Subject: Motor drive for our conveyor and pump builders

Hello,

Our customers run three-phase motors of 4 and 5.5 kW on conveyors and pumps, and need to vary their speed. Please design a wall-mounted variable frequency drive for them. We expect to take 20,000 a year and can pay 280 euros each.

The supply is 380 to 500 V, plus 10 or minus 15%, at 50 or 60 Hz. The drive must give 9 A with 150% overload, or 12 A with 110%, in rooms up to 40 °C. There is no space beside it for other boxes, so whatever smooths and filters the mains belongs inside.

It hangs on plates already drilled for four M6 screws, 100 apart and 313 high. It may be 145 mm wide, 360 high and 210 deep. One person lifts it, so 6.5 kg is the limit. The halls are dusty and pipes drip: IP21, please.

Cables come from below through two M25 glands and one M20 (IEC 62444). Cores are up to 4 mm², and earth wires up to 10 mm² with DIN 46234 ring lugs. The power cables' braids measure 9 to 12 mm and must be earthed at the entry.

Electricians work on the signal wiring often, and the power terminals must stay covered meanwhile. Any cover they open has to bear 40 N at its free edge, open or shut. We need room for at least four option cards, a keypad that pulls off by hand, and a fan that can be changed with the drive on its wall.

You build power electronics by hand, with one fitter to a drive. He has a flat bench and screwdrivers, and shouldn't have to turn the drive over once he has started.

Regards,
Purchasing

# The design

**What the supply and the wall settle**

The highest mains is 500 V plus 10%, so the rectified link peaks at 500 × 1.1 × √2 = 778 V. The 12 A duty sizes the conductors. I allow 140 W of losses at that current, 95 W of them in the power module. The wall holes are 313 apart, so the drive is tall whatever I do; with feet and flange it comes to 327 mm.

**Dusty air in one room, live parts in another**

Losses of 140 W in a small box call for a fan, and the fan brings dust and drips. Blowing through the electronics would be simplest, but it puts both on live boards. A duct beside the electronics needs 80 mm for the fan and 118 for the power board, 198 in all against 145 allowed. So the drive is built in layers from the wall outward:

- an air duct, 75 deep, which the wall closes
- a 3 mm floor
- a closed power room, up to a steel lid whose face is 124 out
- the control unit, to 189, with the display window's crown at 190

An 80 mm fan is taller than the duct, so its bay rises locally into the power room. Water that falls through the top grille stays in the duct.

**One casting instead of a box and a heat sink**

An extruded heat sink in a folded steel box could have finer fins. It would also need a sealed joint, a separate choke housing, and posts and brackets fitted one by one. At 20,000 a year and 280 euros, one A380 die casting is the better choice: frame, duct, floor, fins, choke well and screw posts come out together. The air slots taper and run out to the wall face, so the die forms them without slides. Only the module's pad, the entry plate's seats and the screw holes are machined.

A 12.5 mm ball would pass the side slots, which are 15.5 wide at the mouth. A cast blade behind each one leaves gaps under 10.

**Getting the heat out**

Eight fins 82 long and two 66 long, at least 64.5 tall, give 2 × 64.5 × 788 = 102,000 mm², or 0.10 m². At 25 to 30 W/m²K, 95 W raises them 32 to 38 K over the air. With spreading through the base I estimate 50 K at 12 A, still to be tested. The grease film adds little: 0.1 mm at 3 W/mK over 43 × 54.7 mm is 1.3 K. If the fan moves 40 m³/h against the duct's resistance, the air itself warms by about 10 K.

**Smoothing the mains inside the box**

One 450 V capacitor can't stand 778 V. Two 1000 µF cans in series stand 900 V, if they share it evenly, and give 500 µF. They hang from the power board through rubber rings in the floor, so 64 of their 80 mm stand in the incoming air.

The line choke has three limbs of 16 × 32 mm, 50 turns on each and a 1 mm gap: µ0 × 50² × 512 mm² / 1 mm = 1.6 mH. Its 2 mm wire carries 12 / 3.14 = 3.8 A/mm². Bare in the duct it would cool well, but its live coils would get wet and dusty. I pot it in a well of the casting instead, whose outer walls stand in the duct's air. A common-mode choke on a ferrite ring sits on the board, between terminals and line choke.

**Cables from below**

Nine M4 terminals at 11 mm pitch take 99 mm, which fits the 118 mm board. Each solder pin is 3 × 1.2 mm, so 12 A is 3.3 A/mm². The entry plate has the three gland holes 32 apart. Behind it, steel saddles press the braids onto an earthed plate, and two M5 screws on cast posts take the ring lugs.

**Signal wiring in front of a shut power room**

The control unit sits on the steel lids. Option cards lying flat side by side would need about 36 mm each, 144 for four before any walls. Standing on edge at 20 mm pitch, five fit in a cover 119.5 wide.

A lower cover hides the signal plugs. A loose cover gets lost, so this one hinges down. Behind it the power terminals stay under their own steel lid, held by two screws. Open, the cover rests with a lug on each side on a horn of its steel hinge bracket, 24 from the pivot. With 40 N at the edge, 94 from the pivot, each lug carries 40 × 94 / 24 / 2 = 78 N. Shut, a quarter-turn cam holds it; the same 40 N bends the cam to 50 MPa at most, beside its bore. Plain PA6 yields at about 45 MPa when damp, so the cam is moulded in glass-filled PA6, which stands about 100.

The keypad plugs onto a nine-pin D-sub and is held by two spring catches, squeezed by hand. The fan is screwed to its grille, which snaps into the casting, so both lift out upward together and unplug.

**Materials and processes for the rest**

- Visible covers are moulded in flame-retardant PC-ABS with walls of about 2 mm, drafted to leave the mould.
- Parts that carry windings or terminals are glass-filled PA6 or PBT, for heat and stiffness. The latch's cam is glass-filled PA6 too, for strength.
- Lids, plates, saddles and brackets are stamped from galvanised sheet, 1 to 2 mm thick. Steel keeps the power room earthed and closed.
- Sponge strips, 1.5 mm squeezed to 1.1, shut the joints that face upward.
- The module, capacitors, fan, connectors, display, switches, grommets and screws are bought.

**Order on the bench**

The casting lies on its back throughout. The choke goes into its well, is screwed down and potted. Seals and grease follow, then the power board with module, capacitors and terminals already soldered. Next come the shield plate, earth screws and entry plate, and the fan from the top end. The ribbon is plugged in and the lids close the room. Tray, control board and cards go on the lid, the lower cover enters its hinges half open, and the main cover and keypad finish it. Every step is reached from the front or through an end.

**Check against the brief**

- Size: met, 128 × 327 × 190 mm of the 145 × 360 × 210 allowed.
- Mass: met by estimate, 5 to 5.5 kg against 6.5; the first one is to be weighed.
- Wall holes, glands and earth lugs: met, with 7 mm slots on 100 × 313 for the M6 screws, holes of 25.3 and 20.3 mm, and M5 earth screws.
- Cores and braids: met, but with nothing to spare at the top end; the saddles are 12 wide and 8.5 high inside, so a 12 mm braid only just enters. It lifts the saddle by 3.5, and the 8 mm screws then just reach through plate and nut. A solid 4 mm² core is 2.3 thick and has 2.5 beside the terminal's screw.
- Supply: to be tested; the link's 778 V is within the capacitors' 900 V and the module's 1200 V. But cans 20% off in opposite directions would put 778 × 1.2 / 2 = 467 V on one at switch-on, so they must be paired by capacitance, and then kept even by the draining resistors below.
- Output and overload at 40 °C: to be tested. This is the weakest point. The closed power room may warm by 40 K at 12 A and the board by 50 to 60 K, so the parts on it need 105 °C grades or better.
- Smoothing and filtering inside: met as to space; the filter's effect is to be tested. It may leak more than 3.5 mA to earth, so the drive needs a fixed earth of 10 mm², or two earth wires.
- IP21: met for the ball at the air slots; drips are to be tested.
- Power terminals covered during signal work: met. There is no isolator inside, so the supply must be switched off upstream before the terminal lid comes off. Even then the link holds up to 778 V, and its safe draining is not met yet. Before release each can needs a resistor across it that drains the link below 60 V within a wait of 5 minutes, marked on that lid. With 82 kΩ it takes 82 s × ln(778 / 60) = 210 s, or 265 s if the can is 20% and the resistor 5% over its value. Each resistor then gives off up to 389² / 82,000 = 1.85 W, 3.7 W for both. Their place on the power board, and how far they warm the closed room, are to be worked out; the model doesn't have them yet.
- 40 N on the cover: to be tested, open and shut. Shut, the latch's cam bends to 50 MPa at most, half of the 100 MPa that its glass-filled PA6 stands when damp.
- Option cards: met, five slots.
- Keypad off by hand, fan changed on the wall: met.
- Assembly without turning over: met.
- Assembly with screwdrivers alone: not met, as the choke's resin must be mixed, poured and cured. Either a supplier delivers the casting with its choke potted, or you add a place for it; that is still to be agreed with you.
- Price: not costed; parts and labour are to be added up against your 280 euros before release. The single casting, the choke potted in it and the standard bought parts serve it.

design.py (build123d, millimetres) builds the pieces and their assembly, and ends with product, the parts list, where each made piece names the folder of its shop programs. Its other words: bodies: what moves as one, the first standing still; joins: how the copies of a body hold; joints: a tree, each at 0 in the pose drawn; after: joints that move first; holds_by: the pair that keeps a setting, or hand, or load; stops: copies that meet at the end of a range; cables: drawn only; order: each copy with the way it comes from, and how far; show: about six seconds of the product at work; stands: false if it is held, hung or bolted down; mounted: what a wall, door or bench holds; comes_out: pulls right out; along: threaded on before the wire is fixed; in_place: wound, tied or threaded where it sits; limbs: a latch, tab or flap that bends as part of its piece; yearly: how many are made in a year; spec: the ratings, loads, sizes and flows of such a product; turn: leaves its place by turning; drives: what moves each axis; tools: tool points with their payload; harnesses: wires and cables with their ends, holds and runs, cut to length. Part 1 of 4:

FILE: design.py
"""Three-phase variable frequency drive, 4 kW, 380 to 500 V, IP21, wall mounted.

Pieces are drawn as the drive lies on its back on the bench: X across, Y up the wall from the feet, Z out from the wall.
Fan and grille are drawn about the fan's axis, boards with their underside on Z = 0.
"""
import functools
from collections import namedtuple
from math import copysign, cos, hypot, radians, sin, tan

from build123d import *


WIDTH, HEIGHT, DEPTH = 128, 327, 190
SIDES = (-1, 1)
PCB, BOARD_R, SCREW_HOLE, LEAD_PLAY, LEAD_TAIL = 1.6, 2, 3.2, 0.3, 3.2
CONTACT_PITCH, CONTACT_PIN = 2.54, 0.7
M3_CLEAR, M4_CLEAR = 3.4, 4.5
CLEAR = {3: M3_CLEAR, 4: M4_CLEAR}
PITCH, RUN_OUT, LEAD_IN = {3: 0.5, 4: 0.7, 5: 0.8}, 1.5, 0.4
WASHERS, WAVE_T = {3: (3.2, 7, 0.5), 4: (4.3, 9, 0.8), 5: (5.3, 10, 1)}, 0.5  # ISO 7089, and DIN 137 pressed flat
PILOT = {2.2: 1.8, 2.9: 2.35, 3.5: 2.85}  # holes for tapping screws
RIB_DRAFT, DRAFT, SIDE_DRAFT, CORE_DRAFT, SHUT_DRAFT = 0.5, 0.6, 1, 1.05, 3  # of mouldings
ROOT_R, FINE_R, SLIP_PLAY, RUN_PLAY = 0.5, 0.4, 0.2, 0.3  # their inside corners and fits
BARB_L, BARB_LAND, BARB_PLAY, ARM_TAPER = 3, 0.5, 0.25, 0.2  # of snap arms

# Chassis
END_DRAFT, OUTER_DRAFT, INNER_DRAFT, ROOM_DRAFT, BOSS_DRAFT = 0.5, 0.75, 1.2, 1.5, 2
BODY_LOW, BODY_TOP = 10, 303  # at the wall
BODY_MID, BODY_H = (BODY_LOW + BODY_TOP) / 2, BODY_TOP - BODY_LOW
DUCT_W, DUCT_R, CAST_EDGE, CAST_WALL, CAST_R, FLOOR_R = 118.5, 3, 2.6, 3, 1, 1.5
STEP_Z, RIM_Z = 75, 116
PAD_STOCK, LUG_STOCK = 0.5, 0.8  # milled off the module's pad and the entry plate's lugs
FLOOR_Z, REBATE_Z, ROOM_X, ROOM_TOP, ROOM_R = STEP_Z + CAST_WALL, 113, 61, 299, 4  # electronics room, at the lids' rebate
FLANGE_T, PAD_T, PAD_X, FLANGE_SHOULDER, FLANGE_R = 2.5, 4, 43, 324.3, 2.5
FIX_X, FIX_LOW, FIX_PITCH, FIX_SLOT = 50, 6, 313, 7  # wall face: four M6 on 100 x 313
KEYHOLE_D, KEYHOLE_DROP = 13, 9
FLUTE_D = 13.5  # flutes in the bottom wall pass the heads of the lower wall screws
GUSSET_ROOT, GUSSET_TIP, FOOT_X, FOOT_L, FOOT_R = 2.8, 1.3, 41, 12, 1.5
GUSSETS = [(BODY_TOP - 1, 316.5, 19), (BODY_LOW + 1, 2.5, 12)]  # root, tip, depth at the root
INLET_Y, INLET_PITCH, INLET_MOUTH, INLET_TIP, INLET_DEPTH = 141.5, 21.5, 15.5, 4, 56
INLET_YS = [INLET_Y + k * INLET_PITCH for k in (-1, 0, 1)]
BAFFLE_X, BAFFLE_W, BAFFLE_TIP_Z = 49, 10, 4  # a blade behind each inlet keeps fingers off the link capacitors
VENT_COUNT, VENT_PITCH, VENT_MOUTH, VENT_TIP = 5, 15, 9, 6  # in the bottom end
FIN_COUNT, FIN_PITCH, FIN_ROOT, FIN_R, FIN_LOW, FIN_TIP_Z = 10, 10.6, 4.4, 2, 181, 8
FIN_LENGTH, OUTER_FIN_LENGTH = 82, 66  # the outer fins leave room for the fan's lead
SINK_W, SINK_L, SINK_R, SINK_Z, SINK_SLOPE, SINK_BOSS_Z = 87.4, 73, 4, 72.5, 30, 67.5  # the heat sink's base
SEAT_W, SEAT_L, SEAT_R, SEAT_SLOPE = 67, 60.7, 3, 10  # the module's pad
BAY_W, BAY_LOW, BAY_Z, CHEEK_LOW, CHEEK_X, HOOD_LOW, HOOD_R, HOOD_ROOT = 88, 266.5, 87.5, 291, 47.5, 265.3, 4, 0.8  # fan bay
WELL_W, WELL_H, WELL_R, WELL_OUTER_R, WELL_Z = 86, 105, 4, 6, 20.5  # choke well
POST_X, LOW_POST_X, POST_D, POST_CORE, POST_CORE_Z, POST_RIB = 52, 49.5, 8, 5.6, 90, 3.8
POWER_LID_SCREWS = [(s * POST_X, 93) for s in SIDES]
TERMINAL_LID_SCREWS = [(s * LOW_POST_X, 26) for s in SIDES]
POSTS = POWER_LID_SCREWS + TERMINAL_LID_SCREWS
BOSS_X = 54.5  # the bosses along the side walls
EARTH_SCREWS, EARTH_Z, EARTH_BOSS = [(s * POST_X, 50) for s in SIDES], 107, 10  # M5; ring lugs DIN 46234 lie flat over saddles and cores
LEAD_HOLE, LEAD_HOLE_D, LEAD_BORE = (-48.5, 256), 10, 2.5  # passes the fan supply's board plug; the grommet grips its wires

# Two countersunk screws in the top wall hold the power lid by its ears
TOP_SCREW_X, TOP_SCREW_Y, TOP_SCREW_Z, SUNK_HEAD, SUNK_SEAT = 52.5, 302.2, 95.5, 5.5, 6.3
LID_EAR_W, LID_EAR_T, LID_EAR_FOOT, LID_EAR_FACE, COLLAR_H = 11, 2, 17, 298.3, 1.3

# Fan and grille; heights count from the fan's upper face
FAN_OUT, FAN_TOP = 46, 297
FAN_SIZE, FAN_T, FAN_HOLES, FAN_BORE, FAN_HUB, FAN_FLANGE, FAN_BLADES = 80, 25, 71.5, 77, 33, 4, 7
FAN_HOLE, FAN_CORNER, FAN_STRUT, FAN_STATOR, FAN_SHAFT, FAN_GAP, BLADE_T, BLADE_SWEEP = 4.3, 4, (3, 2), (26, 18), 3, 1, 1.8, 42
FAN_SCREWS = [(a * FAN_HOLES / 2, b * FAN_HOLES / 2) for a in SIDES for b in SIDES]
GRILLE_W, GRILLE_BACK, GRILLE_FRONT, GRILLE_APEX, GRILLE_DOME, GRILLE_CORNER, GRILLE_EDGE = 93, 4.3, 100, 12.1, 480, 2.5, 0.8
GRILLE_MID = FAN_OUT - (GRILLE_BACK + GRILLE_FRONT) / 2
GRILLE_SLOTS, GRILLE_SLOT, GRILLE_SPOKE, PRY_W, PRY_NOTCH = (17.5, 25.5, 33.5), 6, 2.5, 10, 2.2
GRILLE_T, GRILLE_VAULT, GRILLE_RIM, GRILLE_BOSS, GRILLE_BOSS_FLOOR, SHROUD_T, SHROUD_GAPS = 2.5, 670, 1.4, 7, 1.3, 1, (21, 40)
LEG_X, LEG_T, LEG_W, LEG_BARB, LEG_RAMP = 42.8, 1.4, 9, 0.9, 35  # about 30 N at the pry notches lift the fan out
FAN_SOCKET_Y, FAN_SOCKET_Z, FAN_SOCKET, FAN_SOCKET_MOUTH, FAN_SOCKET_PITCH = 282, 37, (17, 9.5, 8.5), (6, 7.6, 6.6), 2.5  # JST SM 2
CLIP_BASE, CLIP_W, CLIP_T, CLIP_LIP = 14, 8, 1.2, 0.5  # holds that socket on the duct's left wall

# Line choke: laminations 3UI 48
CHOKE_Y, CHOKE_Z, LIMB, STACK, AIR_GAP = 78, 34, 16, 32, 1
CORE_SIZE, WINDOW_L, LIMB_PITCH = 5 * LIMB, 3 * LIMB, 2 * LIMB
YOKE_X, CHOKE_MID = (WINDOW_L + AIR_GAP + LIMB) / 2, CHOKE_Z + STACK / 2
LIMBS = [k * LIMB_PITCH for k in (-1, 0, 1)]
CHOKE_SCREWS = [(a * YOKE_X, CHOKE_Y + b * LIMB_PITCH) for a in SIDES for b in SIDES]
BOBBIN_PLAY, BOBBIN_T, BOBBIN_L, BOBBIN_BRIM, COIL_BUILD = 0.4, 1.2, 47.6, 0.5, 5.8
BORE_R, TUBE_R, BRIM_R = 0.8, 2, 5  # the bobbin's corners
BOBBIN_X = (BOBBIN_L - WINDOW_L - AIR_GAP) / 2  # against the core's back
BOBBIN_COLLAR, BOBBIN_SLOT = 3, 2.4  # the collars keep the coil 4.2 from the core's back and yoke
COIL_L = BOBBIN_L - 2 * (BOBBIN_COLLAR + BOBBIN_T)
COIL_TURNS, COIL_WIRE = 50, 2  # 1.7 mH a phase, 1.2 T and 18 W in all at 12 A; with the link it resonates at 122 Hz, under half the ripple's 300
COIL_START, COIL_FINISH = (COIL_L + BOBBIN_SLOT) / 2, BOBBIN_SLOT - COIL_L / 2  # its ends along the limb
COIL_PLACES = [Location((BOBBIN_X, CHOKE_Y + y, CHOKE_MID), (0, 90, 0)) for y in LIMBS]
BARRIER_SIZE, BARRIER_T = (BOBBIN_L, STACK + 20), 0.5
BARRIERS = [(BOBBIN_X, CHOKE_Y + s * LIMB_PITCH / 2) for s in SIDES]
RESIN_Z = 77.5  # the potting covers the coils by 4.3

# Power board, module and link capacitors
MODULE_Y, MODULE_W, MODULE_L, MODULE_H, MODULE_HOLES, MODULE_EAR = 222, 48, 56.7, 12, 53, 1
MODULE_R, MODULE_STRAP, MODULE_RECESS = 3, (62.8, 12), (10, 14, 2)
SEAT_Z, GREASE = 78.5, 0.1
MODULE_SCREWS = [(s * MODULE_HOLES / 2, MODULE_Y) for s in SIDES]
PIN_GRID = 3.2
PIN_PLACES = {  # column and rows on the grid of an EasyPIM 2B
    "L1": ((5, 12), (6, 12)), "L2": ((2, 13), (3, 13)), "L3": ((0, 14), (0, 15)), "P": ((7, 14), (7, 15)), "N": ((10, 14), (10, 15)),
    "P1": ((3, 9), (3, 10)), "B": ((7, 9),), "GB": ((10, 10),), "NB": ((10, 9),), "T1": ((7, 0),), "T2": ((4, 0),),
    "U": ((0, 10), (0, 11)), "G1": ((0, 9),), "G2": ((10, 8),), "EU": ((10, 6), (10, 7)),
    "V": ((0, 5), (0, 6)), "G3": ((0, 4),), "G4": ((10, 5),), "EV": ((10, 3), (10, 4)),
    "W": ((0, 0), (0, 1)), "G5": ((1, 0),), "G6": ((10, 2),), "EW": ((10, 0), (10, 1))}
MODULE_PINS = [(name, ((5 - column) * PIN_GRID, (7.5 - row) * PIN_GRID)) for name, places in PIN_PLACES.items() for column, row in places]
MODULE_PIN, DRIVER_HOLE = 0.64, 9.5  # the module's screws and their driver pass the board
POWER_Z = SEAT_Z + GREASE + MODULE_H
POWER_FACE = POWER_Z + PCB
POWER_W, POWER_LOW, POWER_TOP = 118, 64, 263
POWER_SCREWS = [(-BOSS_X, 152), (BOSS_X, 152), (-BOSS_X, 238), (BOSS_X, 258.5)]
LEFT_NOTCHES, RIGHT_NOTCHES = [(44, 86, 133)], [(44, 86, 101), (48, 168, 199)]  # root, from, to: for the lid's posts and the choke's leads
LEAD_NOTCH = (18.5, 15)  # off the upper left corner, for the fan's lead
CAN_D, CAN_H, CAN_PINS, CAN_PIN, CAN_HOLE = 35, 80, 10, 1.7, 38  # up to 8 A of ripple and 4 W each; 64 of their length stand in the inlet air
SEAL_LIP, SEAL_BEAD, SEAL_BRIM, SEAL_SQUEEZE = 1.5, 0.8, 2, 0.35
CANS = [(s * 25, 155) for s in SIDES]
TAB_W, TAB_T, TAB_H, TAB_LEGS, TAB_HOLE, TAB_X = 6.3, 0.8, 10, 5.08, 1.5, 34  # DIN 46244
CHOKE_TABS = {"L1F": (-TAB_X, 127), "L2F": (-TAB_X, 117), "L3F": (-TAB_X, 107), "L1R": (TAB_X, 178), "L2R": (TAB_X, 187), "L3R": (TAB_X, 196)}
TIE_MOUNT_AT, TIE_MOUNT_W, TIE_MOUNT_H = (49, 134), 12.5, 3.3
LINK_X, LINK_HEADER_Y, LINK_SLOT_Y, LINK_SLOT = -28, 257.7, 276, (22, 10)

# Common-mode choke: three windings on a ferrite ring 30 x 20 x 15, which two glued cups insulate
FILTER_AT, FILTER_TURNS, FILTER_WIRE, FILTER_BUILD, FILTER_L, FILTER_SPLAY = (-6, 118), 5, 2, 2.2, 8.4, 7
FERRITE_R, FERRITE_T, FERRITE_H, FERRITE_EDGE, CUP_T, CUP_PLAY = 12.5, 5, 15, 1.5, 0.9, 0.2  # the radius of the ring's middle
FILTER_BASE_D, FILTER_BASE_T, FILTER_WALL, FILTER_WALL_R, FILTER_WALL_H, FILTER_LEAD_ANGLE = 40, 2, 1.8, 0.6, 26, 33
FILTER_ANGLES = (165, 45, 285)  # the windings of L1, L2 and L3
FERRITE_Z = FILTER_BASE_T + FILTER_BUILD + CUP_T + FERRITE_H / 2
FILTER_LEAD_R = FERRITE_R + (FERRITE_T + FILTER_BUILD) / 2 + CUP_PLAY + CUP_T

# Flyback transformer on two cores E 25/13/7 (IEC 63093-8), 2.7 mH
FLYBACK_AT, FLYBACK_Z, FLYBACK_GAP, FLYBACK_HZ = (-42.5, 198), 11.5, 0.3, 65000
E_WIDTH, E_LENGTH, E_THICK, E_WINDOW, E_WINDOW_L, E_LEG = 25, 12.55, 7.2, 17.9, 8.95, 7.25
FORMER_BORE, FORMER_T, FORMER_L, FORMER_FLANGE = 7.6, 1, 17.6, 17.2
RAIL_SIZE, RAIL_Z, FORMER_PIN, FORMER_PIN_TOP, FORMER_PITCH = (25, 4.2, 2.4), 2, 0.8, 3.6, 2.54
LIVE_ROW, SAFE_ROW = -4, 7  # in pitches; the core counts as live, and a long rail keeps the secondary's bare ends 10 from it
LAYER_L, TAPE_L, TAPE = 13, 14.6, 0.15  # each tape laps over both ends of the layer under it
LAYERS = (0.3, 0.3, 0.4, 1.9)  # their builds, from the tube outward: the primary runs out in the first and back in the second
# All are wound the same way round, the primary from its first end and the others from their second: their diodes conduct while the switch is off.
WINDINGS = {  # turns, wire, row of pins, and for each end its layer, where it leaves this, and the place of its pin in the row
    "Primary": (112, 0.2, LIVE_ROW, ((0, -3.5, -4), (1, -1, 0))),
    "Auxiliary": (12, 0.315, LIVE_ROW, ((2, 2.6, 3), (2, 3.6, 4))),
    "Secondary": (19, 0.75, SAFE_ROW, ((3, -3.5, -4), (3, 0, 0)))}
FORMER_PINS = [(k * FORMER_PITCH, row * FORMER_PITCH) for *_, row, ends in WINDINGS.values() for *_, k in ends]

# Power terminals L1 L2 L3 DC- DC+ R- U V W: M4 screws for bare wire or lugs DIN 46234
POLES, POLE_PITCH, TERMINAL_Y = 9, 11, 74
POLE_XS = [(k - (POLES - 1) / 2) * POLE_PITCH for k in range(POLES)]
HOUSING_L, HOUSING_DECK, HOUSING_H, HOUSING_T, HOUSING_POCKET, HOUSING_EAR, HOUSING_EAR_W, GUARD_H = 20, 7, 18, 1.8, 3, 2.5, 9, 29
HOUSING_SCREWS = [(s * BOSS_X, TERMINAL_Y) for s in SIDES]
HOUSING_NOSE, DECK_R = 2, 0.2  # the barriers stand out in front
TERMINAL_W, TERMINAL_T, TERMINAL_LEG, TERMINAL_NECK, TERMINAL_PIN, TERMINAL_TAIL, TERMINAL_HOLE = 8.8, 1.2, 6.6, 5, 3, 3.5, 3.4
TERMINAL_SHOULDER = 3.2  # over the board: over 11.2 of creepage from pole to pole, for the link's 780 V
STAKE_W, STAKE_H = 4.8, 1  # the front leg's end, spread under the housing's deck
WIRE_CLAMP_T, WIRE_CLAMP_HOLE, WIRE_CLAMP_FLAT, WIRE_CLAMP_LIP, WIRE_CLAMP_ANGLE = 0.8, 4.2, 5.9, 0.8, 25
WIRE_CLAMP_RISE = WIRE_CLAMP_T * (1 - cos(radians(WIRE_CLAMP_ANGLE))) + WIRE_CLAMP_LIP * sin(radians(WIRE_CLAMP_ANGLE))
LOCK_WASHER, LOCK_WASHER_SLIT = (4.1, 7.6, 0.9), 0.5  # DIN 127 B4, pressed flat
NUT_W, NUT_H, NUT_EDGE = 7, 3.2, 0.25  # square nut DIN 557 M4

# Cable entry: gland holes M25, M20, M25 (IEC 62444), with room behind them for threads 15 long and lock nuts 6 thick
ENTRY_PITCH, ENTRY_Z, GLAND_LARGE, GLAND_SMALL = 32, 101, 25.3, 20.3
GROMMET_H, GROMMET_BRIM, GROMMET_WALL, GROMMET_TAIL, MEMBRANE = 4, 2.3, 2, 2.5, 1
ENTRY_W, ENTRY_T, ENTRY_R, ENTRY_SEAT, ENTRY_BACK = 119, 1.5, 3, 14, FLOOR_Z + 0.5
ENTRY_SCREW_X, ENTRY_SCREW_Z, LUG_W, LUG_L, LUG_THREAD, BACKING_X = 15, 83, 9, 12, 7.6, 56.5
SHIELD_Z, SHIELD_T, SHIELD_LOW, SHIELD_TOP, SHIELD_EAR, SHIELD_R = 93, 1.5, 31.5, 57, (4.8, 6), 2
SHIELD_SCREWS = [(s * BOSS_X, 37.5) for s in SIDES]
# Saddles that earth the cables' shields: height on the wall, pitch, bore, least cable, crown radius, screw centres, length, width, thread
Saddle = namedtuple("Saddle", "y pitch bore height crown centres length width thread")
POWER_SADDLE, SIGNAL_SADDLE, SADDLE_T = Saddle(38, 33, 12, 8.5, 4, 24, 32, 10, 4), Saddle(50, 30, 12, 5.5, 2.5, 22, 29, 8, 3), 1

# Steel lids
LID_W, LID_LOW, LID_TOP, LID_SEAM, LID_Z, LID_T, LID_CORNER, LID_EDGE = 124, 11.2, 300, 86, 124, 1, 5.5, 3
LID_PLAY, REBATE_PLAY, LIP_W, LIP_Z, LIP_NOTCH = 0.3, 0.5, 109, 118.5, (2.5, 3.5, 1.2)
TONGUE_W, TONGUE_L, JOGGLE, JOGGLE_ANGLE, JOGGLE_AT, RELIEF_W, RELIEF_L, RELIEF_CORNER = 90, 4, 1.05, 30, 2.5, 2, 5, 0.6
CLINCH_HOLE, CLINCH_BODY = {3: 4.2, 4: 5.4}, {3: (6.3, 1.5), 4: (7.9, 2)}
LID_SLOT = (LINK_SLOT[0] + 3.6, LINK_SLOT[1] + 3.6, 3.8)
SEAM = 0.4
STRIP_W, STRIP_T, STRIP_GAP, TRAY_STRIP_L = 1.5, 1.5, 1.1, 115  # sponge strips shut the joints that face upward against drips
LID_RIM = REBATE_Z + STRIP_GAP  # the lids bear on their posts
ENTRY_FRONT = LID_Z - LID_T - LID_PLAY  # the plate backs the bend of the terminal lid's lip, under the open cover's stops

# The chassis's tapped bosses: places, thread, top, depth of thread
WALL_BOSSES = [(SHIELD_SCREWS, 4, SHIELD_Z, 8), (POWER_SCREWS + HOUSING_SCREWS, 3, POWER_Z, 9)]
TAPPED = [*WALL_BOSSES, (EARTH_SCREWS, 5, EARTH_Z, 12), (POSTS, 4, LID_Z - LID_T, 8.5), (CHOKE_SCREWS, 4, CHOKE_Z, 10.5), (MODULE_SCREWS, 4, SEAT_Z, 7.4)]

# Control unit
COVER_W, COVER_LOW, COVER_TOP, COVER_Z, COVER_CORNER, COVER_EDGE = 119.5, 17.5, 297.5, 189, 2.5, 1.5  # at the skirt
CROWN_R, CHIN_R, CHIN_Y = 600, 180, 99
COVER_SEAM, SKIRT_Z, EAR_Z, EAR_START, EAR_KNEE, EAR_R = 115.5, 182, 161, 278, 288.5, 7
WALL, RIB, INNER_EDGE = 2.2, 1.4, 0.6
TRAY_FLOOR, TRAY_LOW, TRAY_RIM, TRAY_LIP_Y = LID_Z + WALL, CHIN_Y + SEAM, 1.8, 296.6
TRAY_SEAL_INSET, TRAY_SEAL_R, TRAY_SEAL_LOW = 1.7, 3.5, 128  # a sponge strip in its back sheds the drips that gather on the lid
TRAY_SCREW_X, TRAY_SCREW_YS = 40, (111, 289)
TRAY_SCREWS = [(s * TRAY_SCREW_X, y) for y in TRAY_SCREW_YS for s in SIDES]
STRAP_W, STRAP_T, STRAP_R, STRAP_RISER, STRAP_REACH = 8, 0.5, 3, 6, 14  # earths the control board by the first tray screw
COVER_SCREW, COVER_POST_Z, COVER_POST, COVER_POST_CORE, COVER_PILOT_L, COVER_CUP, COVER_WELL = (0, 277), 163.5, 7, 5, 9, 10.5, 6.6
HOOK_X, HOOK_Y, HOOK_W, HOOK_T, HOOK_Z, HOOK_BARB, HOOK_WINDOW = 55.3, 120.5, 8, 1.6, 170, 0.8, (9, 10)
LOCATORS_Y, LOCATOR_W, LOCATOR_T, CROSS_RIB_L = [150 + 28 * k for k in range(5)], 3, 1.2, 100
CONTROL_W, CONTROL_LOW, CONTROL_TOP, CONTROL_Z, CONTROL_BOSS, CONTROL_REST = 106, 119, 268, 131, 6, 2.4
CONTROL_FACE = CONTROL_Z + PCB
CONTROL_SCREWS = [(s * x, y) for x, y in ((TRAY_SCREW_X, TRAY_SCREW_YS[0] + STRAP_REACH), (21, 206), (48.5, 245)) for s in SIDES]

# Option cards: five slots
SLOT_PITCH = 20
SLOT_XS = [-47 + k * SLOT_PITCH for k in range(5)]
CARD_LOW, CARD_TOP, CARD_FRONT, CARD_HEEL, CARD_HEEL_Z, CARD_STEP = 102, 184, 175, 117, 128, 135.1
SOCKET_Y, SOCKET_SIZE, SOCKET_SLOT, SOCKET_DEPTH = 155, (9.3, 33, 14), 28, 7.5  # card edge 2 x 10 at 2.54
SOCKETS = [(x + PCB / 2, SOCKET_Y) for x in SLOT_XS]
SOCKET_PINS = [(-s * CONTACT_PITCH, (k - 4.5) * CONTACT_PITCH) for k in range(10) for s in SIDES]
CONTROL_RESTS = [(x + SLOT_PITCH / 2, y) for x, y in SOCKETS]
CARD_TIP = CONTROL_FACE + SOCKET_SIZE[2] - SOCKET_DEPTH
PLUG_Z, PLUG_WINDOW, SILL_Z, GUIDE_Z, GUIDE_T, GUIDE_L = 156.5, 15.4, 137, 152, 1.6, 6
HEADER_L, HEADER_ROW, HEADER_PIN, HEADER_DROP, PLUG_L, PLUG_ENTRY = 10, 8.5, 1, 2.4, 15, 8
SIGNAL_PLUG, RELAY_PLUG = (10, 3.5, 2, 13.2), (3, 5.08, 1, 12.6)  # poles, pitch, rows, height
RELAY_PLUG_ZS = [PLUG_Z + s * 2 * RELAY_PLUG[1] for s in SIDES]  # a plug for each relay, one pole apart: one may switch mains and the other 24 V
TAIL_ROOM, TAIL_WALL, TAIL_END, TAIL_LIP, PEG_D = 2.8, 1.2, 133, 6, 2  # the shroud over the relay card's contact tracks and solder tails
PEGS = [(y, PLUG_Z) for y in (115, 128)]

# Lower cover's pivots and latch
PIVOT_Y, PIVOT_Z, PIVOT_D, PIVOT_X, PIVOT_L, PIVOT_PLAY = 21.5, 139, 5.5, 55.4, 4, 0.3
PIVOT_FLATS, LIFT_ANGLE = 4.2, 45  # the pins pass the mouths of their hooks only with the cover half open
BRACKET_W, BRACKET_T, BRACKET_BEND, BRACKET_LOW, BRACKET_TOP, BRACKET_X, BRACKET_R = 115, 2, 1.6, 14, 37, 43, 3
JAW_H, HORN_H, HORN_Y, HORN_R = 20, 42, 30.5, 1  # the hook's lower jaw, and its upper one, a horn on which the open cover rests
REST_L, REST_SIZE = 6, (10, 3.5)  # by a lug on each side wall, 24 from the pivot: 50 N on the cover's edge put 100 N on a lug and 75 N on a pin
REST_Y, REST_Z = PIVOT_Y + LID_Z + HORN_H - REST_L - PIVOT_Z, PIVOT_Z + PIVOT_Y - HORN_Y
COVER_SWING = 90  # the bottom wall then lies level with the lid, 10.5 over it; thicker cables stand in its knock-outs
SLIT_Y, SLIT_W, SLIT_Z = 23.2, 1.2, 133
HEEL_Z, SCREW_RELIEF_Z, EAR_RELIEF_Z, EAR_RELIEF_X, RELIEF_R = 127.2, 140, 149, 53.7, 1.5  # the bottom wall's rear edge
KNOCKOUT_Z, KNOCKOUT_WIDTHS, KNOCKOUT_GROOVE, KNOCKOUT_DEPTH = 151, (21, 12), 1.5, 1  # for signal cables
BRACE_XS, BRACE_L, BRACE_T, BRACE_Z, BRACE_ROOT = [k * SIGNAL_SADDLE.pitch / 2 for k in (1, 3)], 22, 1.6, 143, 178
LATCH_Y, KNOB_D, KNOB_T, KNOB_EDGE, KNOB_SLOT, LATCH_ARC, LATCH_TURN = 106.5, 9.4, 2.5, 0.3, (4.4, 1.1), 6.6, 90
KNOB_POINTER, KNOB_PLAY, KNOB_SLOT_DEPTH, MARK_W, MARK_DEPTH = [(2.6, -0.8), (4, 0), (2.6, 0.8)], 0.7, 1.4, 1.4, 0.5
SHANK_D, SHANK_FLATS, SHANK_PILOT_L, COLLAR_D, COLLAR_Z, RING_CORD, RING_GAP = 6, 4.6, 7.1, 13.5, 183, 1.5, 1.2
CAM_T, CAM_W, CAM_REACH, CAM_R, CAM_LEAD, STOP_L, STOP_OUT = 2.5, 10, 13, 2.5, 0.6, 10, 7
CAM_Z = COLLAR_Z - RING_GAP - CAM_T

# Keypad
KEYPAD_W, KEYPAD_H, KEYPAD_Y, KEYPAD_R, KEYPAD_EDGE, KEYPAD_PLAY = 82.8, 98.8, 240.7, 3.2, 1, 0.4
KEYPAD_BACK, KEYPAD_SPLIT, KEYPAD_WALL, KEYPAD_HOLE = 169, 179, 2, 2.4
KEYPAD_FACE = KEYPAD_SPLIT + PCB
KEYPAD_SCREWS = [(a * 33.5, KEYPAD_Y + b * 43) for a in SIDES for b in SIDES]
FRONT_BOSS, BACK_BOSS, HEAD_WELL, HEAD_WELL_Z = 4.4, 9, 5.4, 176.7  # for those screws
PANEL_W, PANEL_LOW, PANEL_TOP, PANEL_R = 72.4, 193.8, 286.2, 1
WINDOW_EDGE, WINDOW_SAG, WINDOW_SINK, WINDOW_CROWN, BOW_AT, BOW_R = 242.3, 2.2, 0.8, 900, (21, 232.7), 12
VIEW_W, VIEW_H, VIEW_Y = 62.5, 29, 263.2
DISPLAY_SIZE, BACKLIGHT_T = (68, 35, 6.2), 4
DISPLAY_PINS = [((k - 4) * CONTACT_PITCH, DISPLAY_SIZE[1] / 2 - 2) for k in range(9)]
FOIL_T = 0.254  # 0.010 inch film, the thinnest that the former takes
FOIL_Z, EMBOSS, FOIL_PLAY = 188.7, 0.45, 0.2  # the pads stand 0.05 clear of the switches, and move 0.3 at 3 to 4 N
KEY_RIM, KEY_RELIEF = 1, 0.4  # round each pad the foil is unglued and flexes over a recess
ROSE_X, ROSE_Y, ROSE_R = -7, 214.4, 11.2
KEYS = {  # middle, width, height, slant
    "start": ((20.6, 235.2), 16.2, 12, 20), "stop": ((22.6, 219), 16.2, 12, 20),
    "reset": ((-23, 228), 11.2, 9.2, 15), "select": ((-23, 201.6), 11.2, 9.2, 15), "enter": ((10.6, 202.5), 15.6, 12, 20),
    "up": ((ROSE_X, ROSE_Y + ROSE_R), 11.2, 9.2, 0), "down": ((ROSE_X, ROSE_Y - ROSE_R), 11.2, 9.2, 0),
    "left": ((ROSE_X - ROSE_R, ROSE_Y), 11.2, 9.2, 0), "right": ((ROSE_X + ROSE_R, ROSE_Y), 11.2, 9.2, 0)}
KEY_SPOTS = [key[0] for key in KEYS.values()]
SWITCH_SIZE, SWITCH_BODY, SWITCH_H, STEM_D, STEM_SEAT, KEY_TRAVEL = 6, 3.5, 8.5, 3.4, 1, 0.25
TAG_SIZE, TAG_T, TAG_PITCH = (9, 0.7), 0.3, 4.5  # the switches' solder tags
LAMPS, LAMP_W, LAMP_H, LAMP_SLANT = [(ROSE_X - 7, 234), (ROSE_X, 235), (ROSE_X + 7, 234)], 4.5, 3.6, 25
LAMP_PLATE, LAMP_PLATE_T, LAMP_STEM, LAMP_GAP = (20, 7, 1.5), 1.5, 3, 1.5  # the light guide
CATCH_Y, CATCH_W, CATCH_NOTCH, CATCH_GAP_X, GRIP_X, GRIP_END_X, GRIP_Z = 232.2, 24, 26, 38.3, 43.8, 41.9, 185
CATCH_X, CATCH_T, CATCH_BARB, BARB_W, CATCH_WINDOW, CATCH_SWING = 41.3, 1.2, 1, 12, (5, 14), 5.5
BEAD_D, BEAD_PITCH, BEAD_PLAY = 1.8, 76, 0.15  # beads in the recess centre the keypad between the ledges
SCOOP_X, SCOOP_R, SCOOP_SLOPE, SCOOP_Z, LEDGE_Z = 46.4, 36, 40, 183.5, 181.7  # at the floor
DSUB_AT, DSUB_BODY_H = (0, 208.7), 6
DSUB_FLANGE, DSUB_SHELL, DSUB_MOUTH = (30.8, 12.5), (16.3, 7.9), (16.9, 8.35)  # D-sub 9, IEC 60807-3: female outside, male inside
DSUB_R, DSUB_SLANT, DSUB_WALL, DSUB_NOSE, DSUB_MATED = 2.5, 10, 0.4, 6, 6.7
DSUB_PINS = [((k - (count - 1) / 2) * 2.77, y) for count, y in ((5, 1.42), (4, -1.42)) for k in range(count)]


def lean(length, angle):
    return length * tan(radians(angle))


def outline(w, h, r=0, at=((0, 0),)):
    """Rectangles, rounded by r, about each of the places."""
    with BuildSketch() as sketch:
        with Locations(*at):
            if r:
                RectangleRounded(w, h, r)
            else:
                Rectangle(w, h)
    return sketch.sketch


def polygon(points, r=0):
    with BuildSketch() as sketch:
        with BuildLine():
            Polyline(*points, close=True)
        make_face()
        if r:
            fillet(sketch.vertices(), r)
    return sketch.sketch


def bent(points, corners):
    """The section of a bent strip: a polygon whose corners, by number, have these radii."""
    with BuildSketch() as sketch:
        add(polygon(points))
        for k, radius in corners.items():
            fillet(sketch.vertices().sort_by_distance(points[k])[0], radius)
    return sketch.sketch


def symmetric(half):
    """The points of a right half, followed by their mirror images."""
    return [*half, *((-x, y) for x, y in reversed(half))]


def snap_arm(face, thick, barb, catch, root, ramp=0):
    """The section of a snap arm, from the back of its root round its tip and barb to its face at the catch; a ramp lets a pull cam it out."""
    crest = catch - lean(barb, ramp)
    return [(face - thick - ARM_TAPER, root), (face - thick, crest - BARB_L), (face - BARB_LAND, crest - BARB_L), (face + barb, crest - BARB_LAND),
            (face + barb, crest), (face, catch)]


def prism(sketch, z0, z1, draft=0, mode=Mode.ADD, r=0):
    """Extrudes a sketch from z0 to z1; it narrows by the draft on the way, and its far edges are rounded by r."""
    bodies = extrude(Plane.XY.offset(z0) * sketch, abs(z1 - z0), dir=(0, 0, z1 - z0), mode=Mode.PRIVATE).solids()
    if draft:
        foot = Plane((0, 0, z0), z_dir=(0, 0, z1 - z0))
        bodies = [body.draft(body.faces().filter_by(Plane.XY, reverse=True), foot, draft) for body in bodies]
    if r:
        bodies = [body.fillet(r, body.edges().group_by(Axis.Z)[-(z1 > z0)]) for body in bodies]
    add(bodies, mode=mode)


def across(sketch, x0, x1, mode=Mode.ADD):
    """Extrudes a side view (Y, Z) from x0 to x1."""
    extrude(Plane.YZ.offset(x0) * sketch, abs(x1 - x0), dir=(x1 - x0, 0, 0), mode=mode)


def along(sketch, y0, y1, mode=Mode.ADD):
    """Extrudes a cross-section (X, Z) from y0 to y1."""
    extrude(Plane.XZ.offset(-y0) * sketch, abs(y1 - y0), dir=(0, y1 - y0, 0), mode=mode)


def pins(at, d, z0, z1, draft=0, mode=Mode.ADD, r=0):
    """Round bosses, d across at z0, which narrow by the draft toward z1; their far edges are rounded by r."""
    with BuildPart(mode=Mode.PRIVATE) as pin:
        if draft:
            Cone(d / 2, d / 2 - lean(abs(z1 - z0), draft), abs(z1 - z0))
        else:
            Cylinder(d / 2, abs(z1 - z0))
        if r:
            fillet(pin.edges().sort_by(Axis.Z)[-1], r)
    with Locations(*[Location((x, y, (z0 + z1) / 2), (0 if z1 > z0 else 180, 0, 0)) for x, y in at]):
        add(pin.part, mode=mode)


def holes(at, d, z0, z1, draft=0, r=0):
    pins(at, d, z0, z1, draft, Mode.SUBTRACT, r)


def blend(r):
    """Rounds the roots of what was added last."""
    fillet(edges(Select.NEW), r)


def turned(points):
    """Revolves a half section (radius, Z) about Z."""
    revolve(Plane.XZ * polygon(points), Axis.Z)


def bent_wire(d, *points):
    """A round wire through the points, bent on a radius of its own thickness."""
    with BuildLine() as path:
        FilletPolyline(*points, radius=d)
    with BuildSketch(Plane(points[0], z_dir=Vector(points[1]) - Vector(points[0]))) as section:
        Circle(d / 2)
    sweep(section.sketch, path.line)


def shifted(spots, by):
    return [(x + by[0], y + by[1]) for x, y in spots]


def polar(r, angle):
    return r * cos(radians(angle)), r * sin(radians(angle))


CENTRE = [(0, 0)]
FLIP, ALONG_X, FACE_DOWN, FACE_UP, UPRIGHT = (180, 0, 0), (0, 90, 0), (90, 0, 0), (-90, 0, 0), (90, 90, 0)


# ---------------------------------------------------------------- chassis and cooling

def air_slots(middles, mouth, tip):
    """Tapered slots with round ends, open toward the wall."""
    with BuildSketch() as sketch:
        for m in middles:
            with BuildLine():
                flanks = Polyline((m - tip / 2, INLET_DEPTH), (m - mouth / 2, 0), (m + mouth / 2, 0), (m + tip / 2, INLET_DEPTH))
                TangentArc(flanks @ 1, flanks @ 0, tangent=flanks % 1)
            make_face()
    return sketch.sketch


def gussets():
    return [polygon([(root, 0), (tip, 0), (tip, PAD_T), (root, depth)]) for root, tip, depth in GUSSETS]


def chassis_side():
    slope = lean(RIM_Z, END_DRAFT)
    return polygon([(BODY_LOW, 0), (BODY_TOP, 0), (BODY_TOP - slope, RIM_Z), (BODY_LOW + slope, RIM_Z)])


def tapped_hole(thread, depth):
    """The room of a countersunk, tapped hole under Z = 0."""
    r, core, end = thread / 2, (thread - PITCH[thread]) / 2, -depth - RUN_OUT
    with BuildPart() as hole:
        turned([(0, 0), (r + LEAD_IN, 0), (r, -LEAD_IN), (r, -depth), (core, -depth), (core, end), (0, end)])
    return hole.part


def wall_ribs(spots):
    """From each place to the nearer side wall of the electronics room."""
    with BuildSketch() as ribs:
        for x, y in spots:
            wall = copysign(ROOM_X + 1, x)
            add(outline(abs(wall - x), POST_RIB, 0, [((wall + x) / 2, y)]))
    return ribs.sketch


def rebate(inset):
    """The plan of the lids' rebate, or of what lies so far inside it."""
    play = REBATE_PLAY - inset
    return outline(LID_W + 2 * play, 2 * (LID_TOP + play), LID_CORNER + play)


def choke_well(mode):
    prism(outline(WELL_W, WELL_H, WELL_R, [(0, CHOKE_Y)]), FLOOR_Z, WELL_Z, ROOM_DRAFT, mode, CAST_R)


def choke_posts(mode):
    pins(CHOKE_SCREWS, POST_D, CHOKE_Z, WELL_Z - 1, -BOSS_DRAFT, mode)
    blend(CAST_R)


def make_chassis(machined=True):
    half, side = DUCT_W / 2, chassis_side()
    section = bent(symmetric([(half, 0), (half + lean(STEP_Z, OUTER_DRAFT), STEP_Z), (WIDTH / 2 - lean(RIM_Z - STEP_Z, OUTER_DRAFT), STEP_Z),
                              (WIDTH / 2, RIM_Z)]), dict.fromkeys((1, 6), CAST_R))
    with BuildSketch() as flange:
        with BuildLine():
            Polyline((-half, FLANGE_SHOULDER), (-half, BODY_TOP - 1), (half, BODY_TOP - 1), (half, FLANGE_SHOULDER))
            ThreePointArc((half, FLANGE_SHOULDER), (0, HEIGHT), (-half, FLANGE_SHOULDER))
        make_face()
        fillet(flange.vertices().group_by(Axis.Y)[-1], FLANGE_R)
    with BuildSketch() as pads:
        add(flange.sketch)
        Rectangle(2 * PAD_X, 2 * HEIGHT + 2, mode=Mode.SUBTRACT)
        with Locations(*[(s * (FOOT_X + half) / 2, FOOT_L / 2) for s in SIDES]):
            RectangleRounded(half - FOOT_X, FOOT_L, FOOT_R)
    with BuildSketch() as fixings:
        for s in SIDES:
            with Locations((s * FIX_X, FIX_LOW + FIX_PITCH - KEYHOLE_DROP)):
                Circle(KEYHOLE_D / 2)
            with Locations(*[(s * FIX_X, y - KEYHOLE_DROP / 2) for y in (FIX_LOW, FIX_LOW + FIX_PITCH)]):
                SlotCenterToCenter(KEYHOLE_DROP, FIX_SLOT + 2 * lean(PAD_T, BOSS_DRAFT), rotation=90)
    with BuildPart() as webs:
        for root, tip, depth in GUSSETS:
            prism(polygon([(half - GUSSET_ROOT, root), (half - GUSSET_TIP, tip), (WIDTH / 2, tip), (WIDTH / 2, root)]), 0, depth, BOSS_DRAFT)
        across(Sketch() + gussets(), 0, WIDTH, Mode.INTERSECT)
        mirror(about=Plane.YZ)
    with BuildPart() as hood:  # over the fan, with the cheeks that the grille clips under
        prism(outline(BAY_W + CAST_WALL, 2 * (BODY_TOP - HOOD_LOW), HOOD_R, [(0, BODY_TOP)]), FLOOR_Z - 1, BAY_Z + CAST_WALL, BOSS_DRAFT, r=CAST_EDGE)
        prism(outline(2 * CHEEK_X, 2 * (BODY_TOP - CHEEK_LOW), 0, [(0, BODY_TOP)]), STEP_Z, 0, INNER_DRAFT)
        across(side, -WIDTH / 2, WIDTH / 2, Mode.INTERSECT)
    with BuildPart() as bay:
        prism(outline(BAY_W, 2 * (BODY_TOP - BAY_LOW), DUCT_R, [(0, BODY_TOP)]), 0, BAY_Z, INNER_DRAFT, r=CAST_R)
        across(Pos(CAST_R, 0) * side, -WIDTH / 2, WIDTH / 2, Mode.INTERSECT)
    feet = [(s * FIX_X, FIX_LOW) for s in SIDES]
    with BuildPart() as flute_walls:
        pins(feet, FLUTE_D + 2 * CAST_EDGE, 0, STEP_Z + 1, -INNER_DRAFT)
        prism(outline(DUCT_W - CAST_EDGE, BODY_H - CAST_EDGE, 0, [(0, BODY_MID)]), 0, FLOOR_Z, mode=Mode.INTERSECT)
    with BuildPart() as bosses:  # tied to the side walls
        for spots, thread, top, _ in WALL_BOSSES:
            with BuildSketch() as plan:
                for x, y in spots:
                    SlotCenterPoint((copysign(ROOM_X, x), y), (x, y), 2 * thread + 1.5)
            prism(plan.sketch, FLOOR_Z - 1, top, BOSS_DRAFT)
        prism(outline(2 * ROOM_X, 2 * HEIGHT), STEP_Z, RIM_Z, mode=Mode.INTERSECT)
    with BuildPart() as chassis:
        # Duct, with the gussets of flange and feet
        across(side, -WIDTH / 2, WIDTH / 2)
        add(webs.part)
        along(section, 0, HEIGHT, Mode.INTERSECT)
        prism(outline(DUCT_W - 2 * CAST_EDGE, BODY_H - 2 * CAST_EDGE, DUCT_R, [(0, BODY_MID)]), 0, STEP_Z, INNER_DRAFT, Mode.SUBTRACT, CAST_R)
        # Electronics room, open at its lower end, and the rebate for the lids
        prism(outline(2 * ROOM_X, 2 * ROOM_TOP, ROOM_R), REBATE_Z, FLOOR_Z, ROOM_DRAFT, Mode.SUBTRACT, FLOOR_R)
        prism(rebate(0), RIM_Z, REBATE_Z, BOSS_DRAFT, Mode.SUBTRACT, CAST_R / 2)
        # Wall flange and feet
        prism(flange.sketch, 0, FLANGE_T, BOSS_DRAFT)
        prism(pads.sketch, 0, PAD_T, BOSS_DRAFT)
        add(flute_walls.part)
        holes(feet, FLUTE_D, PAD_T, FLOOR_Z, -INNER_DRAFT)
        prism(fixings.sketch, PAD_T, 0, BOSS_DRAFT, Mode.SUBTRACT)
        # Fan bay and air inlets
        add(hood.part)
        blend(HOOD_ROOT)
        add(bay.part, mode=Mode.SUBTRACT)
        across(air_slots(INLET_YS, INLET_MOUTH, INLET_TIP), -WIDTH / 2, WIDTH / 2, Mode.SUBTRACT)
        along(air_slots([(k - VENT_COUNT // 2) * VENT_PITCH for k in range(VENT_COUNT)], VENT_MOUTH, VENT_TIP), 0, 2 * BODY_LOW, Mode.SUBTRACT)
        # Heat sink
        prism(outline(SINK_W, SINK_L, SINK_R, [(0, MODULE_Y)]), STEP_Z + 1, SINK_Z, SINK_SLOPE, r=FLOOR_R)
        blend(FLOOR_R)
        fins = [(k - (FIN_COUNT - 1) / 2) * FIN_PITCH for k in range(FIN_COUNT)]
        for xs, length in ((fins[1:-1], FIN_LENGTH), ((fins[0], fins[-1]), OUTER_FIN_LENGTH)):
            prism(outline(FIN_ROOT, length, FIN_R, [(x, FIN_LOW + length / 2) for x in xs]), STEP_Z + 1, FIN_TIP_Z, INNER_DRAFT)
            blend(CAST_R)
        pins(MODULE_SCREWS, POST_D, SINK_Z, SINK_BOSS_Z, 2 * BOSS_DRAFT)
        prism(outline(SEAT_W, SEAT_L, SEAT_R, [(0, MODULE_Y)]), FLOOR_Z, SEAT_Z + (0 if machined else PAD_STOCK), SEAT_SLOPE)
        # Choke well, and the inlets' baffles, of which the lowest stand edgewise on its walls
        prism(outline(WELL_W + 2 * CAST_EDGE, WELL_H + 2 * CAST_EDGE, WELL_OUTER_R, [(0, CHOKE_Y)]), STEP_Z + 1, WELL_Z - CAST_EDGE, INNER_DRAFT, r=CAST_WALL)
        blend(CAST_R)
        for size, x, ys in (((FIN_ROOT, BAFFLE_W), BAFFLE_X, INLET_YS[1:]), ((BAFFLE_W, FIN_ROOT), BAFFLE_X - (BAFFLE_W - FIN_ROOT) / 2, INLET_YS[:1])):
            prism(outline(*size, FIN_R, [(s * x, y) for s in SIDES for y in ys]), STEP_Z + 1, BAFFLE_TIP_Z, INNER_DRAFT)
            blend(CAST_R)
        choke_well(Mode.SUBTRACT)
        choke_posts(Mode.ADD)
        holes(CANS, CAN_HOLE, STEP_Z, FLOOR_Z, -BOSS_DRAFT)
        holes([LEAD_HOLE], LEAD_HOLE_D, STEP_Z, FLOOR_Z, -BOSS_DRAFT)
        # Lugs for the entry plate, bosses, and the posts for lids and earth wires, which are cored from the duct
        lugs = [(s * ENTRY_SCREW_X, ENTRY_SEAT - LUG_STOCK + LUG_L / 2) for s in SIDES]
        prism(outline(LUG_W, LUG_L, CAST_R, lugs), FLOOR_Z - 1, ENTRY_SCREW_Z + POST_D / 2, BOSS_DRAFT)
        blend(CAST_R)
        add(bosses.part)
        blend(CAST_R)
        backing = [(s * BACKING_X, ENTRY_SEAT + (SEAM + POST_RIB) / 2) for s in SIDES]  # short ribs behind the entry plate
        for spots, d, top, ribs, rib_top in ((POSTS, POST_D, LID_Z - LID_T, POSTS + backing, REBATE_Z - 3),
                                             (EARTH_SCREWS, EARTH_BOSS, EARTH_Z, EARTH_SCREWS, EARTH_Z - 2)):
            pins(spots, d, top, FLOOR_Z - 1, -INNER_DRAFT)
            blend(CAST_R)
            prism(wall_ribs(ribs), FLOOR_Z - 1, rib_top, ROOM_DRAFT)
            blend(CAST_R)
        holes(POSTS + EARTH_SCREWS, POST_CORE, STEP_Z - 1.5 * CAST_R, POST_CORE_Z, BOSS_DRAFT)
        if machined:
            prism(outline(2 * (ENTRY_SCREW_X + LUG_W), 2 * ENTRY_SEAT), FLOOR_Z, RIM_Z, mode=Mode.SUBTRACT)
            add([Pos(*spot, top) * tapped_hole(thread, depth) for spots, thread, top, depth in TAPPED for spot in spots], mode=Mode.SUBTRACT)
            add([Location((x, ENTRY_SEAT, ENTRY_SCREW_Z), FACE_DOWN) * tapped_hole(4, LUG_THREAD) for x, _ in lugs], mode=Mode.SUBTRACT)
            with Locations(*[Location((s * TOP_SCREW_X, TOP_SCREW_Y, TOP_SCREW_Z), FACE_UP) for s in SIDES]):
                CounterSinkHole(M3_CLEAR / 2, SUNK_SEAT / 2, 2 * CAST_WALL, 90)
    return chassis.part

def dome(inset):
    """All that lies under the grille's domed face, or so far below its apex; the wall thins toward the corners."""
    radius = GRILLE_DOME + (GRILLE_VAULT - GRILLE_DOME) * inset / GRILLE_T
    return Location((0, GRILLE_MID, GRILLE_APEX - inset - radius), FACE_DOWN) * Solid.make_sphere(radius)


def grille_levels():
    """Heights over the fan of the grille's seat, its pry notches and the cheeks that its barbs catch."""
    seat = BODY_TOP - lean(FAN_OUT, END_DRAFT) - FAN_TOP
    return seat, seat + PRY_NOTCH, CHEEK_LOW + lean(STEP_Z - FAN_OUT - LEG_W / 2, INNER_DRAFT) - FAN_TOP


def make_fan_grille():
    length, middle, mouth = GRILLE_FRONT - GRILLE_BACK, [(0, GRILLE_MID)], GRILLE_SLOTS[-1] + GRILLE_SLOT
    seat, notch, ledge = grille_levels()
    top_wall = [(length, 0), (-length, 0), *((y, seat + lean(y, END_DRAFT)) for y in (-length, length))]
    with BuildSketch() as slots:
        for inner in reversed(GRILLE_SLOTS):
            Circle(inner + GRILLE_SLOT)
            Circle(inner, mode=Mode.SUBTRACT)
        for s in SIDES:
            Rectangle(GRILLE_W, GRILLE_SPOKE, rotation=s * 45, mode=Mode.SUBTRACT)
        fillet(slots.vertices(), GRILLE_EDGE)
    with BuildSketch() as shroud:  # leads the air from fan to slots; it is open at the legs and at the wall
        Circle(mouth + SHROUD_T)
        Circle(mouth - ROOT_R, mode=Mode.SUBTRACT)
        Rectangle(GRILLE_W, SHROUD_GAPS[0], mode=Mode.SUBTRACT)
        Rectangle(SHROUD_GAPS[1], FAN_SIZE, align=(Align.CENTER, Align.MIN), mode=Mode.SUBTRACT)
        fillet(shroud.vertices(), ROOT_R)
    with BuildPart() as leg:
        rim = (GRILLE_W - GRILLE_RIM) / 2
        section = [(rim, GRILLE_APEX), *snap_arm(LEG_X, LEG_T, LEG_BARB, ledge, GRILLE_APEX, LEG_RAMP), (LEG_X, notch), (rim, notch)]
        along(bent(section, {-2: ROOT_R}), -LEG_W, LEG_W)
        prism(outline(WIDTH, LEG_W + SEAM), GRILLE_APEX, -FAN_T, SIDE_DRAFT, Mode.INTERSECT)
        mirror(about=Plane.YZ)
        add(dome(GRILLE_T / 2), mode=Mode.INTERSECT)
    with BuildPart() as hollow:
        prism(outline(GRILLE_W - 2 * GRILLE_RIM + 2 * lean(seat, SHUT_DRAFT), length - 2 * GRILLE_RIM + 2 * lean(seat, SHUT_DRAFT), GRILLE_RIM, middle),
              0, GRILLE_APEX, SHUT_DRAFT)
        add(dome(GRILLE_T), mode=Mode.INTERSECT)
        fillet(hollow.faces().filter_by(GeomType.SPHERE).edges(), FINE_R)
    with BuildPart() as under:
        prism(shroud.sketch, RUN_PLAY, GRILLE_APEX, -DRAFT)
        pins(FAN_SCREWS, GRILLE_BOSS, 0, GRILLE_APEX, -DRAFT)
        add(dome(GRILLE_T / 2), mode=Mode.INTERSECT)
    with BuildPart() as grille:
        prism(outline(GRILLE_W, length, GRILLE_CORNER, middle), seat - 1, GRILLE_APEX + 1, SHUT_DRAFT)
        add(dome(0), mode=Mode.INTERSECT)
        fillet(grille.faces().filter_by(GeomType.SPHERE).edges(), GRILLE_EDGE)
        across(polygon(top_wall), -WIDTH / 2, WIDTH / 2, Mode.SUBTRACT)
        add(hollow.part, mode=Mode.SUBTRACT)
        add(under.part)
        blend(FINE_R)
        for x, y in FAN_SCREWS:
            sag = hypot(x, y - GRILLE_MID) ** 2 / (2 * GRILLE_DOME)
            holes([(x, y)], PILOT[3.5], 0, GRILLE_APEX - sag - GRILLE_BOSS_FLOOR, DRAFT, FINE_R)
        prism(outline(2 * (GRILLE_RIM + GRILLE_EDGE), PRY_W, 0, [(s * GRILLE_W / 2, 0) for s in SIDES]), seat - 1, notch, SHUT_DRAFT, Mode.SUBTRACT)
        add(leg.part)
        fillet(grille.edges(Select.NEW).sort_by(lambda edge: abs(edge.center().X))[:2], FINE_R)
        prism(slots.sketch, GRILLE_APEX, 0, -DRAFT, Mode.SUBTRACT)
    return grille.part


def make_fan_frame():
    strut_w, strut_t = FAN_STRUT
    with BuildPart() as frame:
        for top in (0, FAN_FLANGE - FAN_T):
            prism(outline(FAN_SIZE, FAN_SIZE, FAN_CORNER), top, top - FAN_FLANGE)
        pins(CENTRE, FAN_SIZE - SEAM, 0, -FAN_T)
        pins(FAN_SCREWS, GRILLE_BOSS, 0, -FAN_T)
        holes(CENTRE, FAN_BORE, 0, -FAN_T)
        with Locations((0, 0, -strut_t / 2)):
            for s in SIDES:
                Box(FAN_SIZE, strut_w, strut_t, rotation=(0, 0, s * 45))
        pins(CENTRE, FAN_HUB, 0, -strut_t)
        pins(CENTRE, FAN_STATOR[0], 0, -FAN_STATOR[1])
        holes(CENTRE, FAN_SHAFT + 0.05, -strut_t - FAN_GAP, -FAN_T)
        holes(FAN_SCREWS, FAN_HOLE, 0, -FAN_T)
    return frame.part


def make_fan_rotor():
    top, low = -FAN_STRUT[1] - FAN_GAP, FAN_GAP - FAN_T
    root, tip = FAN_HUB / 2 - FAN_GAP, FAN_BORE / 2 - FAN_GAP
    with BuildPart() as blade:
        chord = outline(tip - root, BLADE_T, 0, [((root + tip) / 2, 0)])
        loft([Location((0, 0, z), (0, 0, k * BLADE_SWEEP / 2)) * chord for k, z in enumerate((top - FAN_GAP, (top + low) / 2, low + FAN_GAP))])
    with BuildPart() as rotor:
        pins(CENTRE, FAN_HUB, top, low)
        with PolarLocations(0, FAN_BLADES):
            add(blade.part)
        holes(CENTRE, FAN_STATOR[0] + FAN_GAP, top, low + BLADE_T)
        pins(CENTRE, FAN_SHAFT, low, top)
    return rotor.part


def make_fan_socket():
    """Lies on its clip, with its mouth toward +X; a collar on each side of the clip takes the plug's push and pull."""
    (length, width, height), (depth, *mouth) = FAN_SOCKET, FAN_SOCKET_MOUTH
    middle = CLIP_T + height / 2
    with BuildPart() as socket:
        prism(outline(length, width), CLIP_T, CLIP_T + height)
        prism(outline(CLIP_T, width + 2 * CLIP_T, 0, [(s * (CLIP_W + CLIP_T + SLIP_PLAY) / 2, 0) for s in SIDES]), CLIP_T, CLIP_T + height)
        across(outline(*mouth, 0, [(0, middle)]), length / 2, length / 2 - depth, Mode.SUBTRACT)
        across(outline(CONTACT_PIN, CONTACT_PIN, 0, [(s * FAN_SOCKET_PITCH / 2, middle) for s in SIDES]), 0, length / 2 - CLIP_T)
    return socket.part


def make_socket_clip():
    half, top = FAN_SOCKET[1] / 2, CLIP_T + FAN_SOCKET[2]
    arm = [(half, 0), (half + CLIP_T, 0), (half + CLIP_T / 2, top + BARB_L / 2), (half, top + BARB_L / 2), (half - CLIP_LIP, top), (half, top)]
    with BuildPart() as clip:
        along(polygon(arm), -CLIP_W / 2, CLIP_W / 2)
        mirror(about=Plane.YZ)
        prism(outline(CLIP_BASE, CLIP_BASE, CLIP_T), 0, CLIP_T)
    return clip.part


def make_capacitor_seal():
    """A ring in the room's floor, which grips the can and keeps the duct's dirt from the board."""
    lip, groove, top = CAN_D / 2 - SEAL_SQUEEZE, CAN_HOLE / 2, CAST_WALL + SEAL_LIP
    bead, brim = groove + SEAL_BEAD, groove + SEAL_BRIM
    with BuildPart() as seal:
        turned([(lip, -SEAL_LIP), (lip, SEAL_BRIM), (CAN_D / 2 + SEAL_BEAD, top), (brim, top), (brim, CAST_WALL), (groove, CAST_WALL),
                (groove, 0), (bead, 0), (bead, -SEAL_BEAD / 2), (groove, -SEAL_LIP)])
    return seal.part


def make_lead_grommet():
    bore, groove, top = LEAD_BORE / 2, LEAD_HOLE_D / 2, CAST_WALL + SEAL_LIP
    with BuildPart() as grommet:
        turned([(bore, -SEAL_LIP), (groove, -SEAL_LIP), (groove + SEAL_BEAD, 0), (groove, 0), (groove, CAST_WALL),
                (groove + SEAL_LIP, CAST_WALL), (groove + SEAL_LIP, top), (bore, top)])
    return grommet.part


# ---------------------------------------------------------------- line choke

def make_choke_core():
    with BuildPart() as core:
        with BuildSketch():
            with Locations((-YOKE_X, 0)):
                Rectangle(LIMB, CORE_SIZE)
            with Locations(*[(-AIR_GAP / 2, y) for y in LIMBS]):
                Rectangle(WINDOW_L, LIMB)
        extrude(amount=STACK)
        holes([(-YOKE_X, s * LIMB_PITCH) for s in SIDES], M4_CLEAR, 0, STACK)
    return core.part
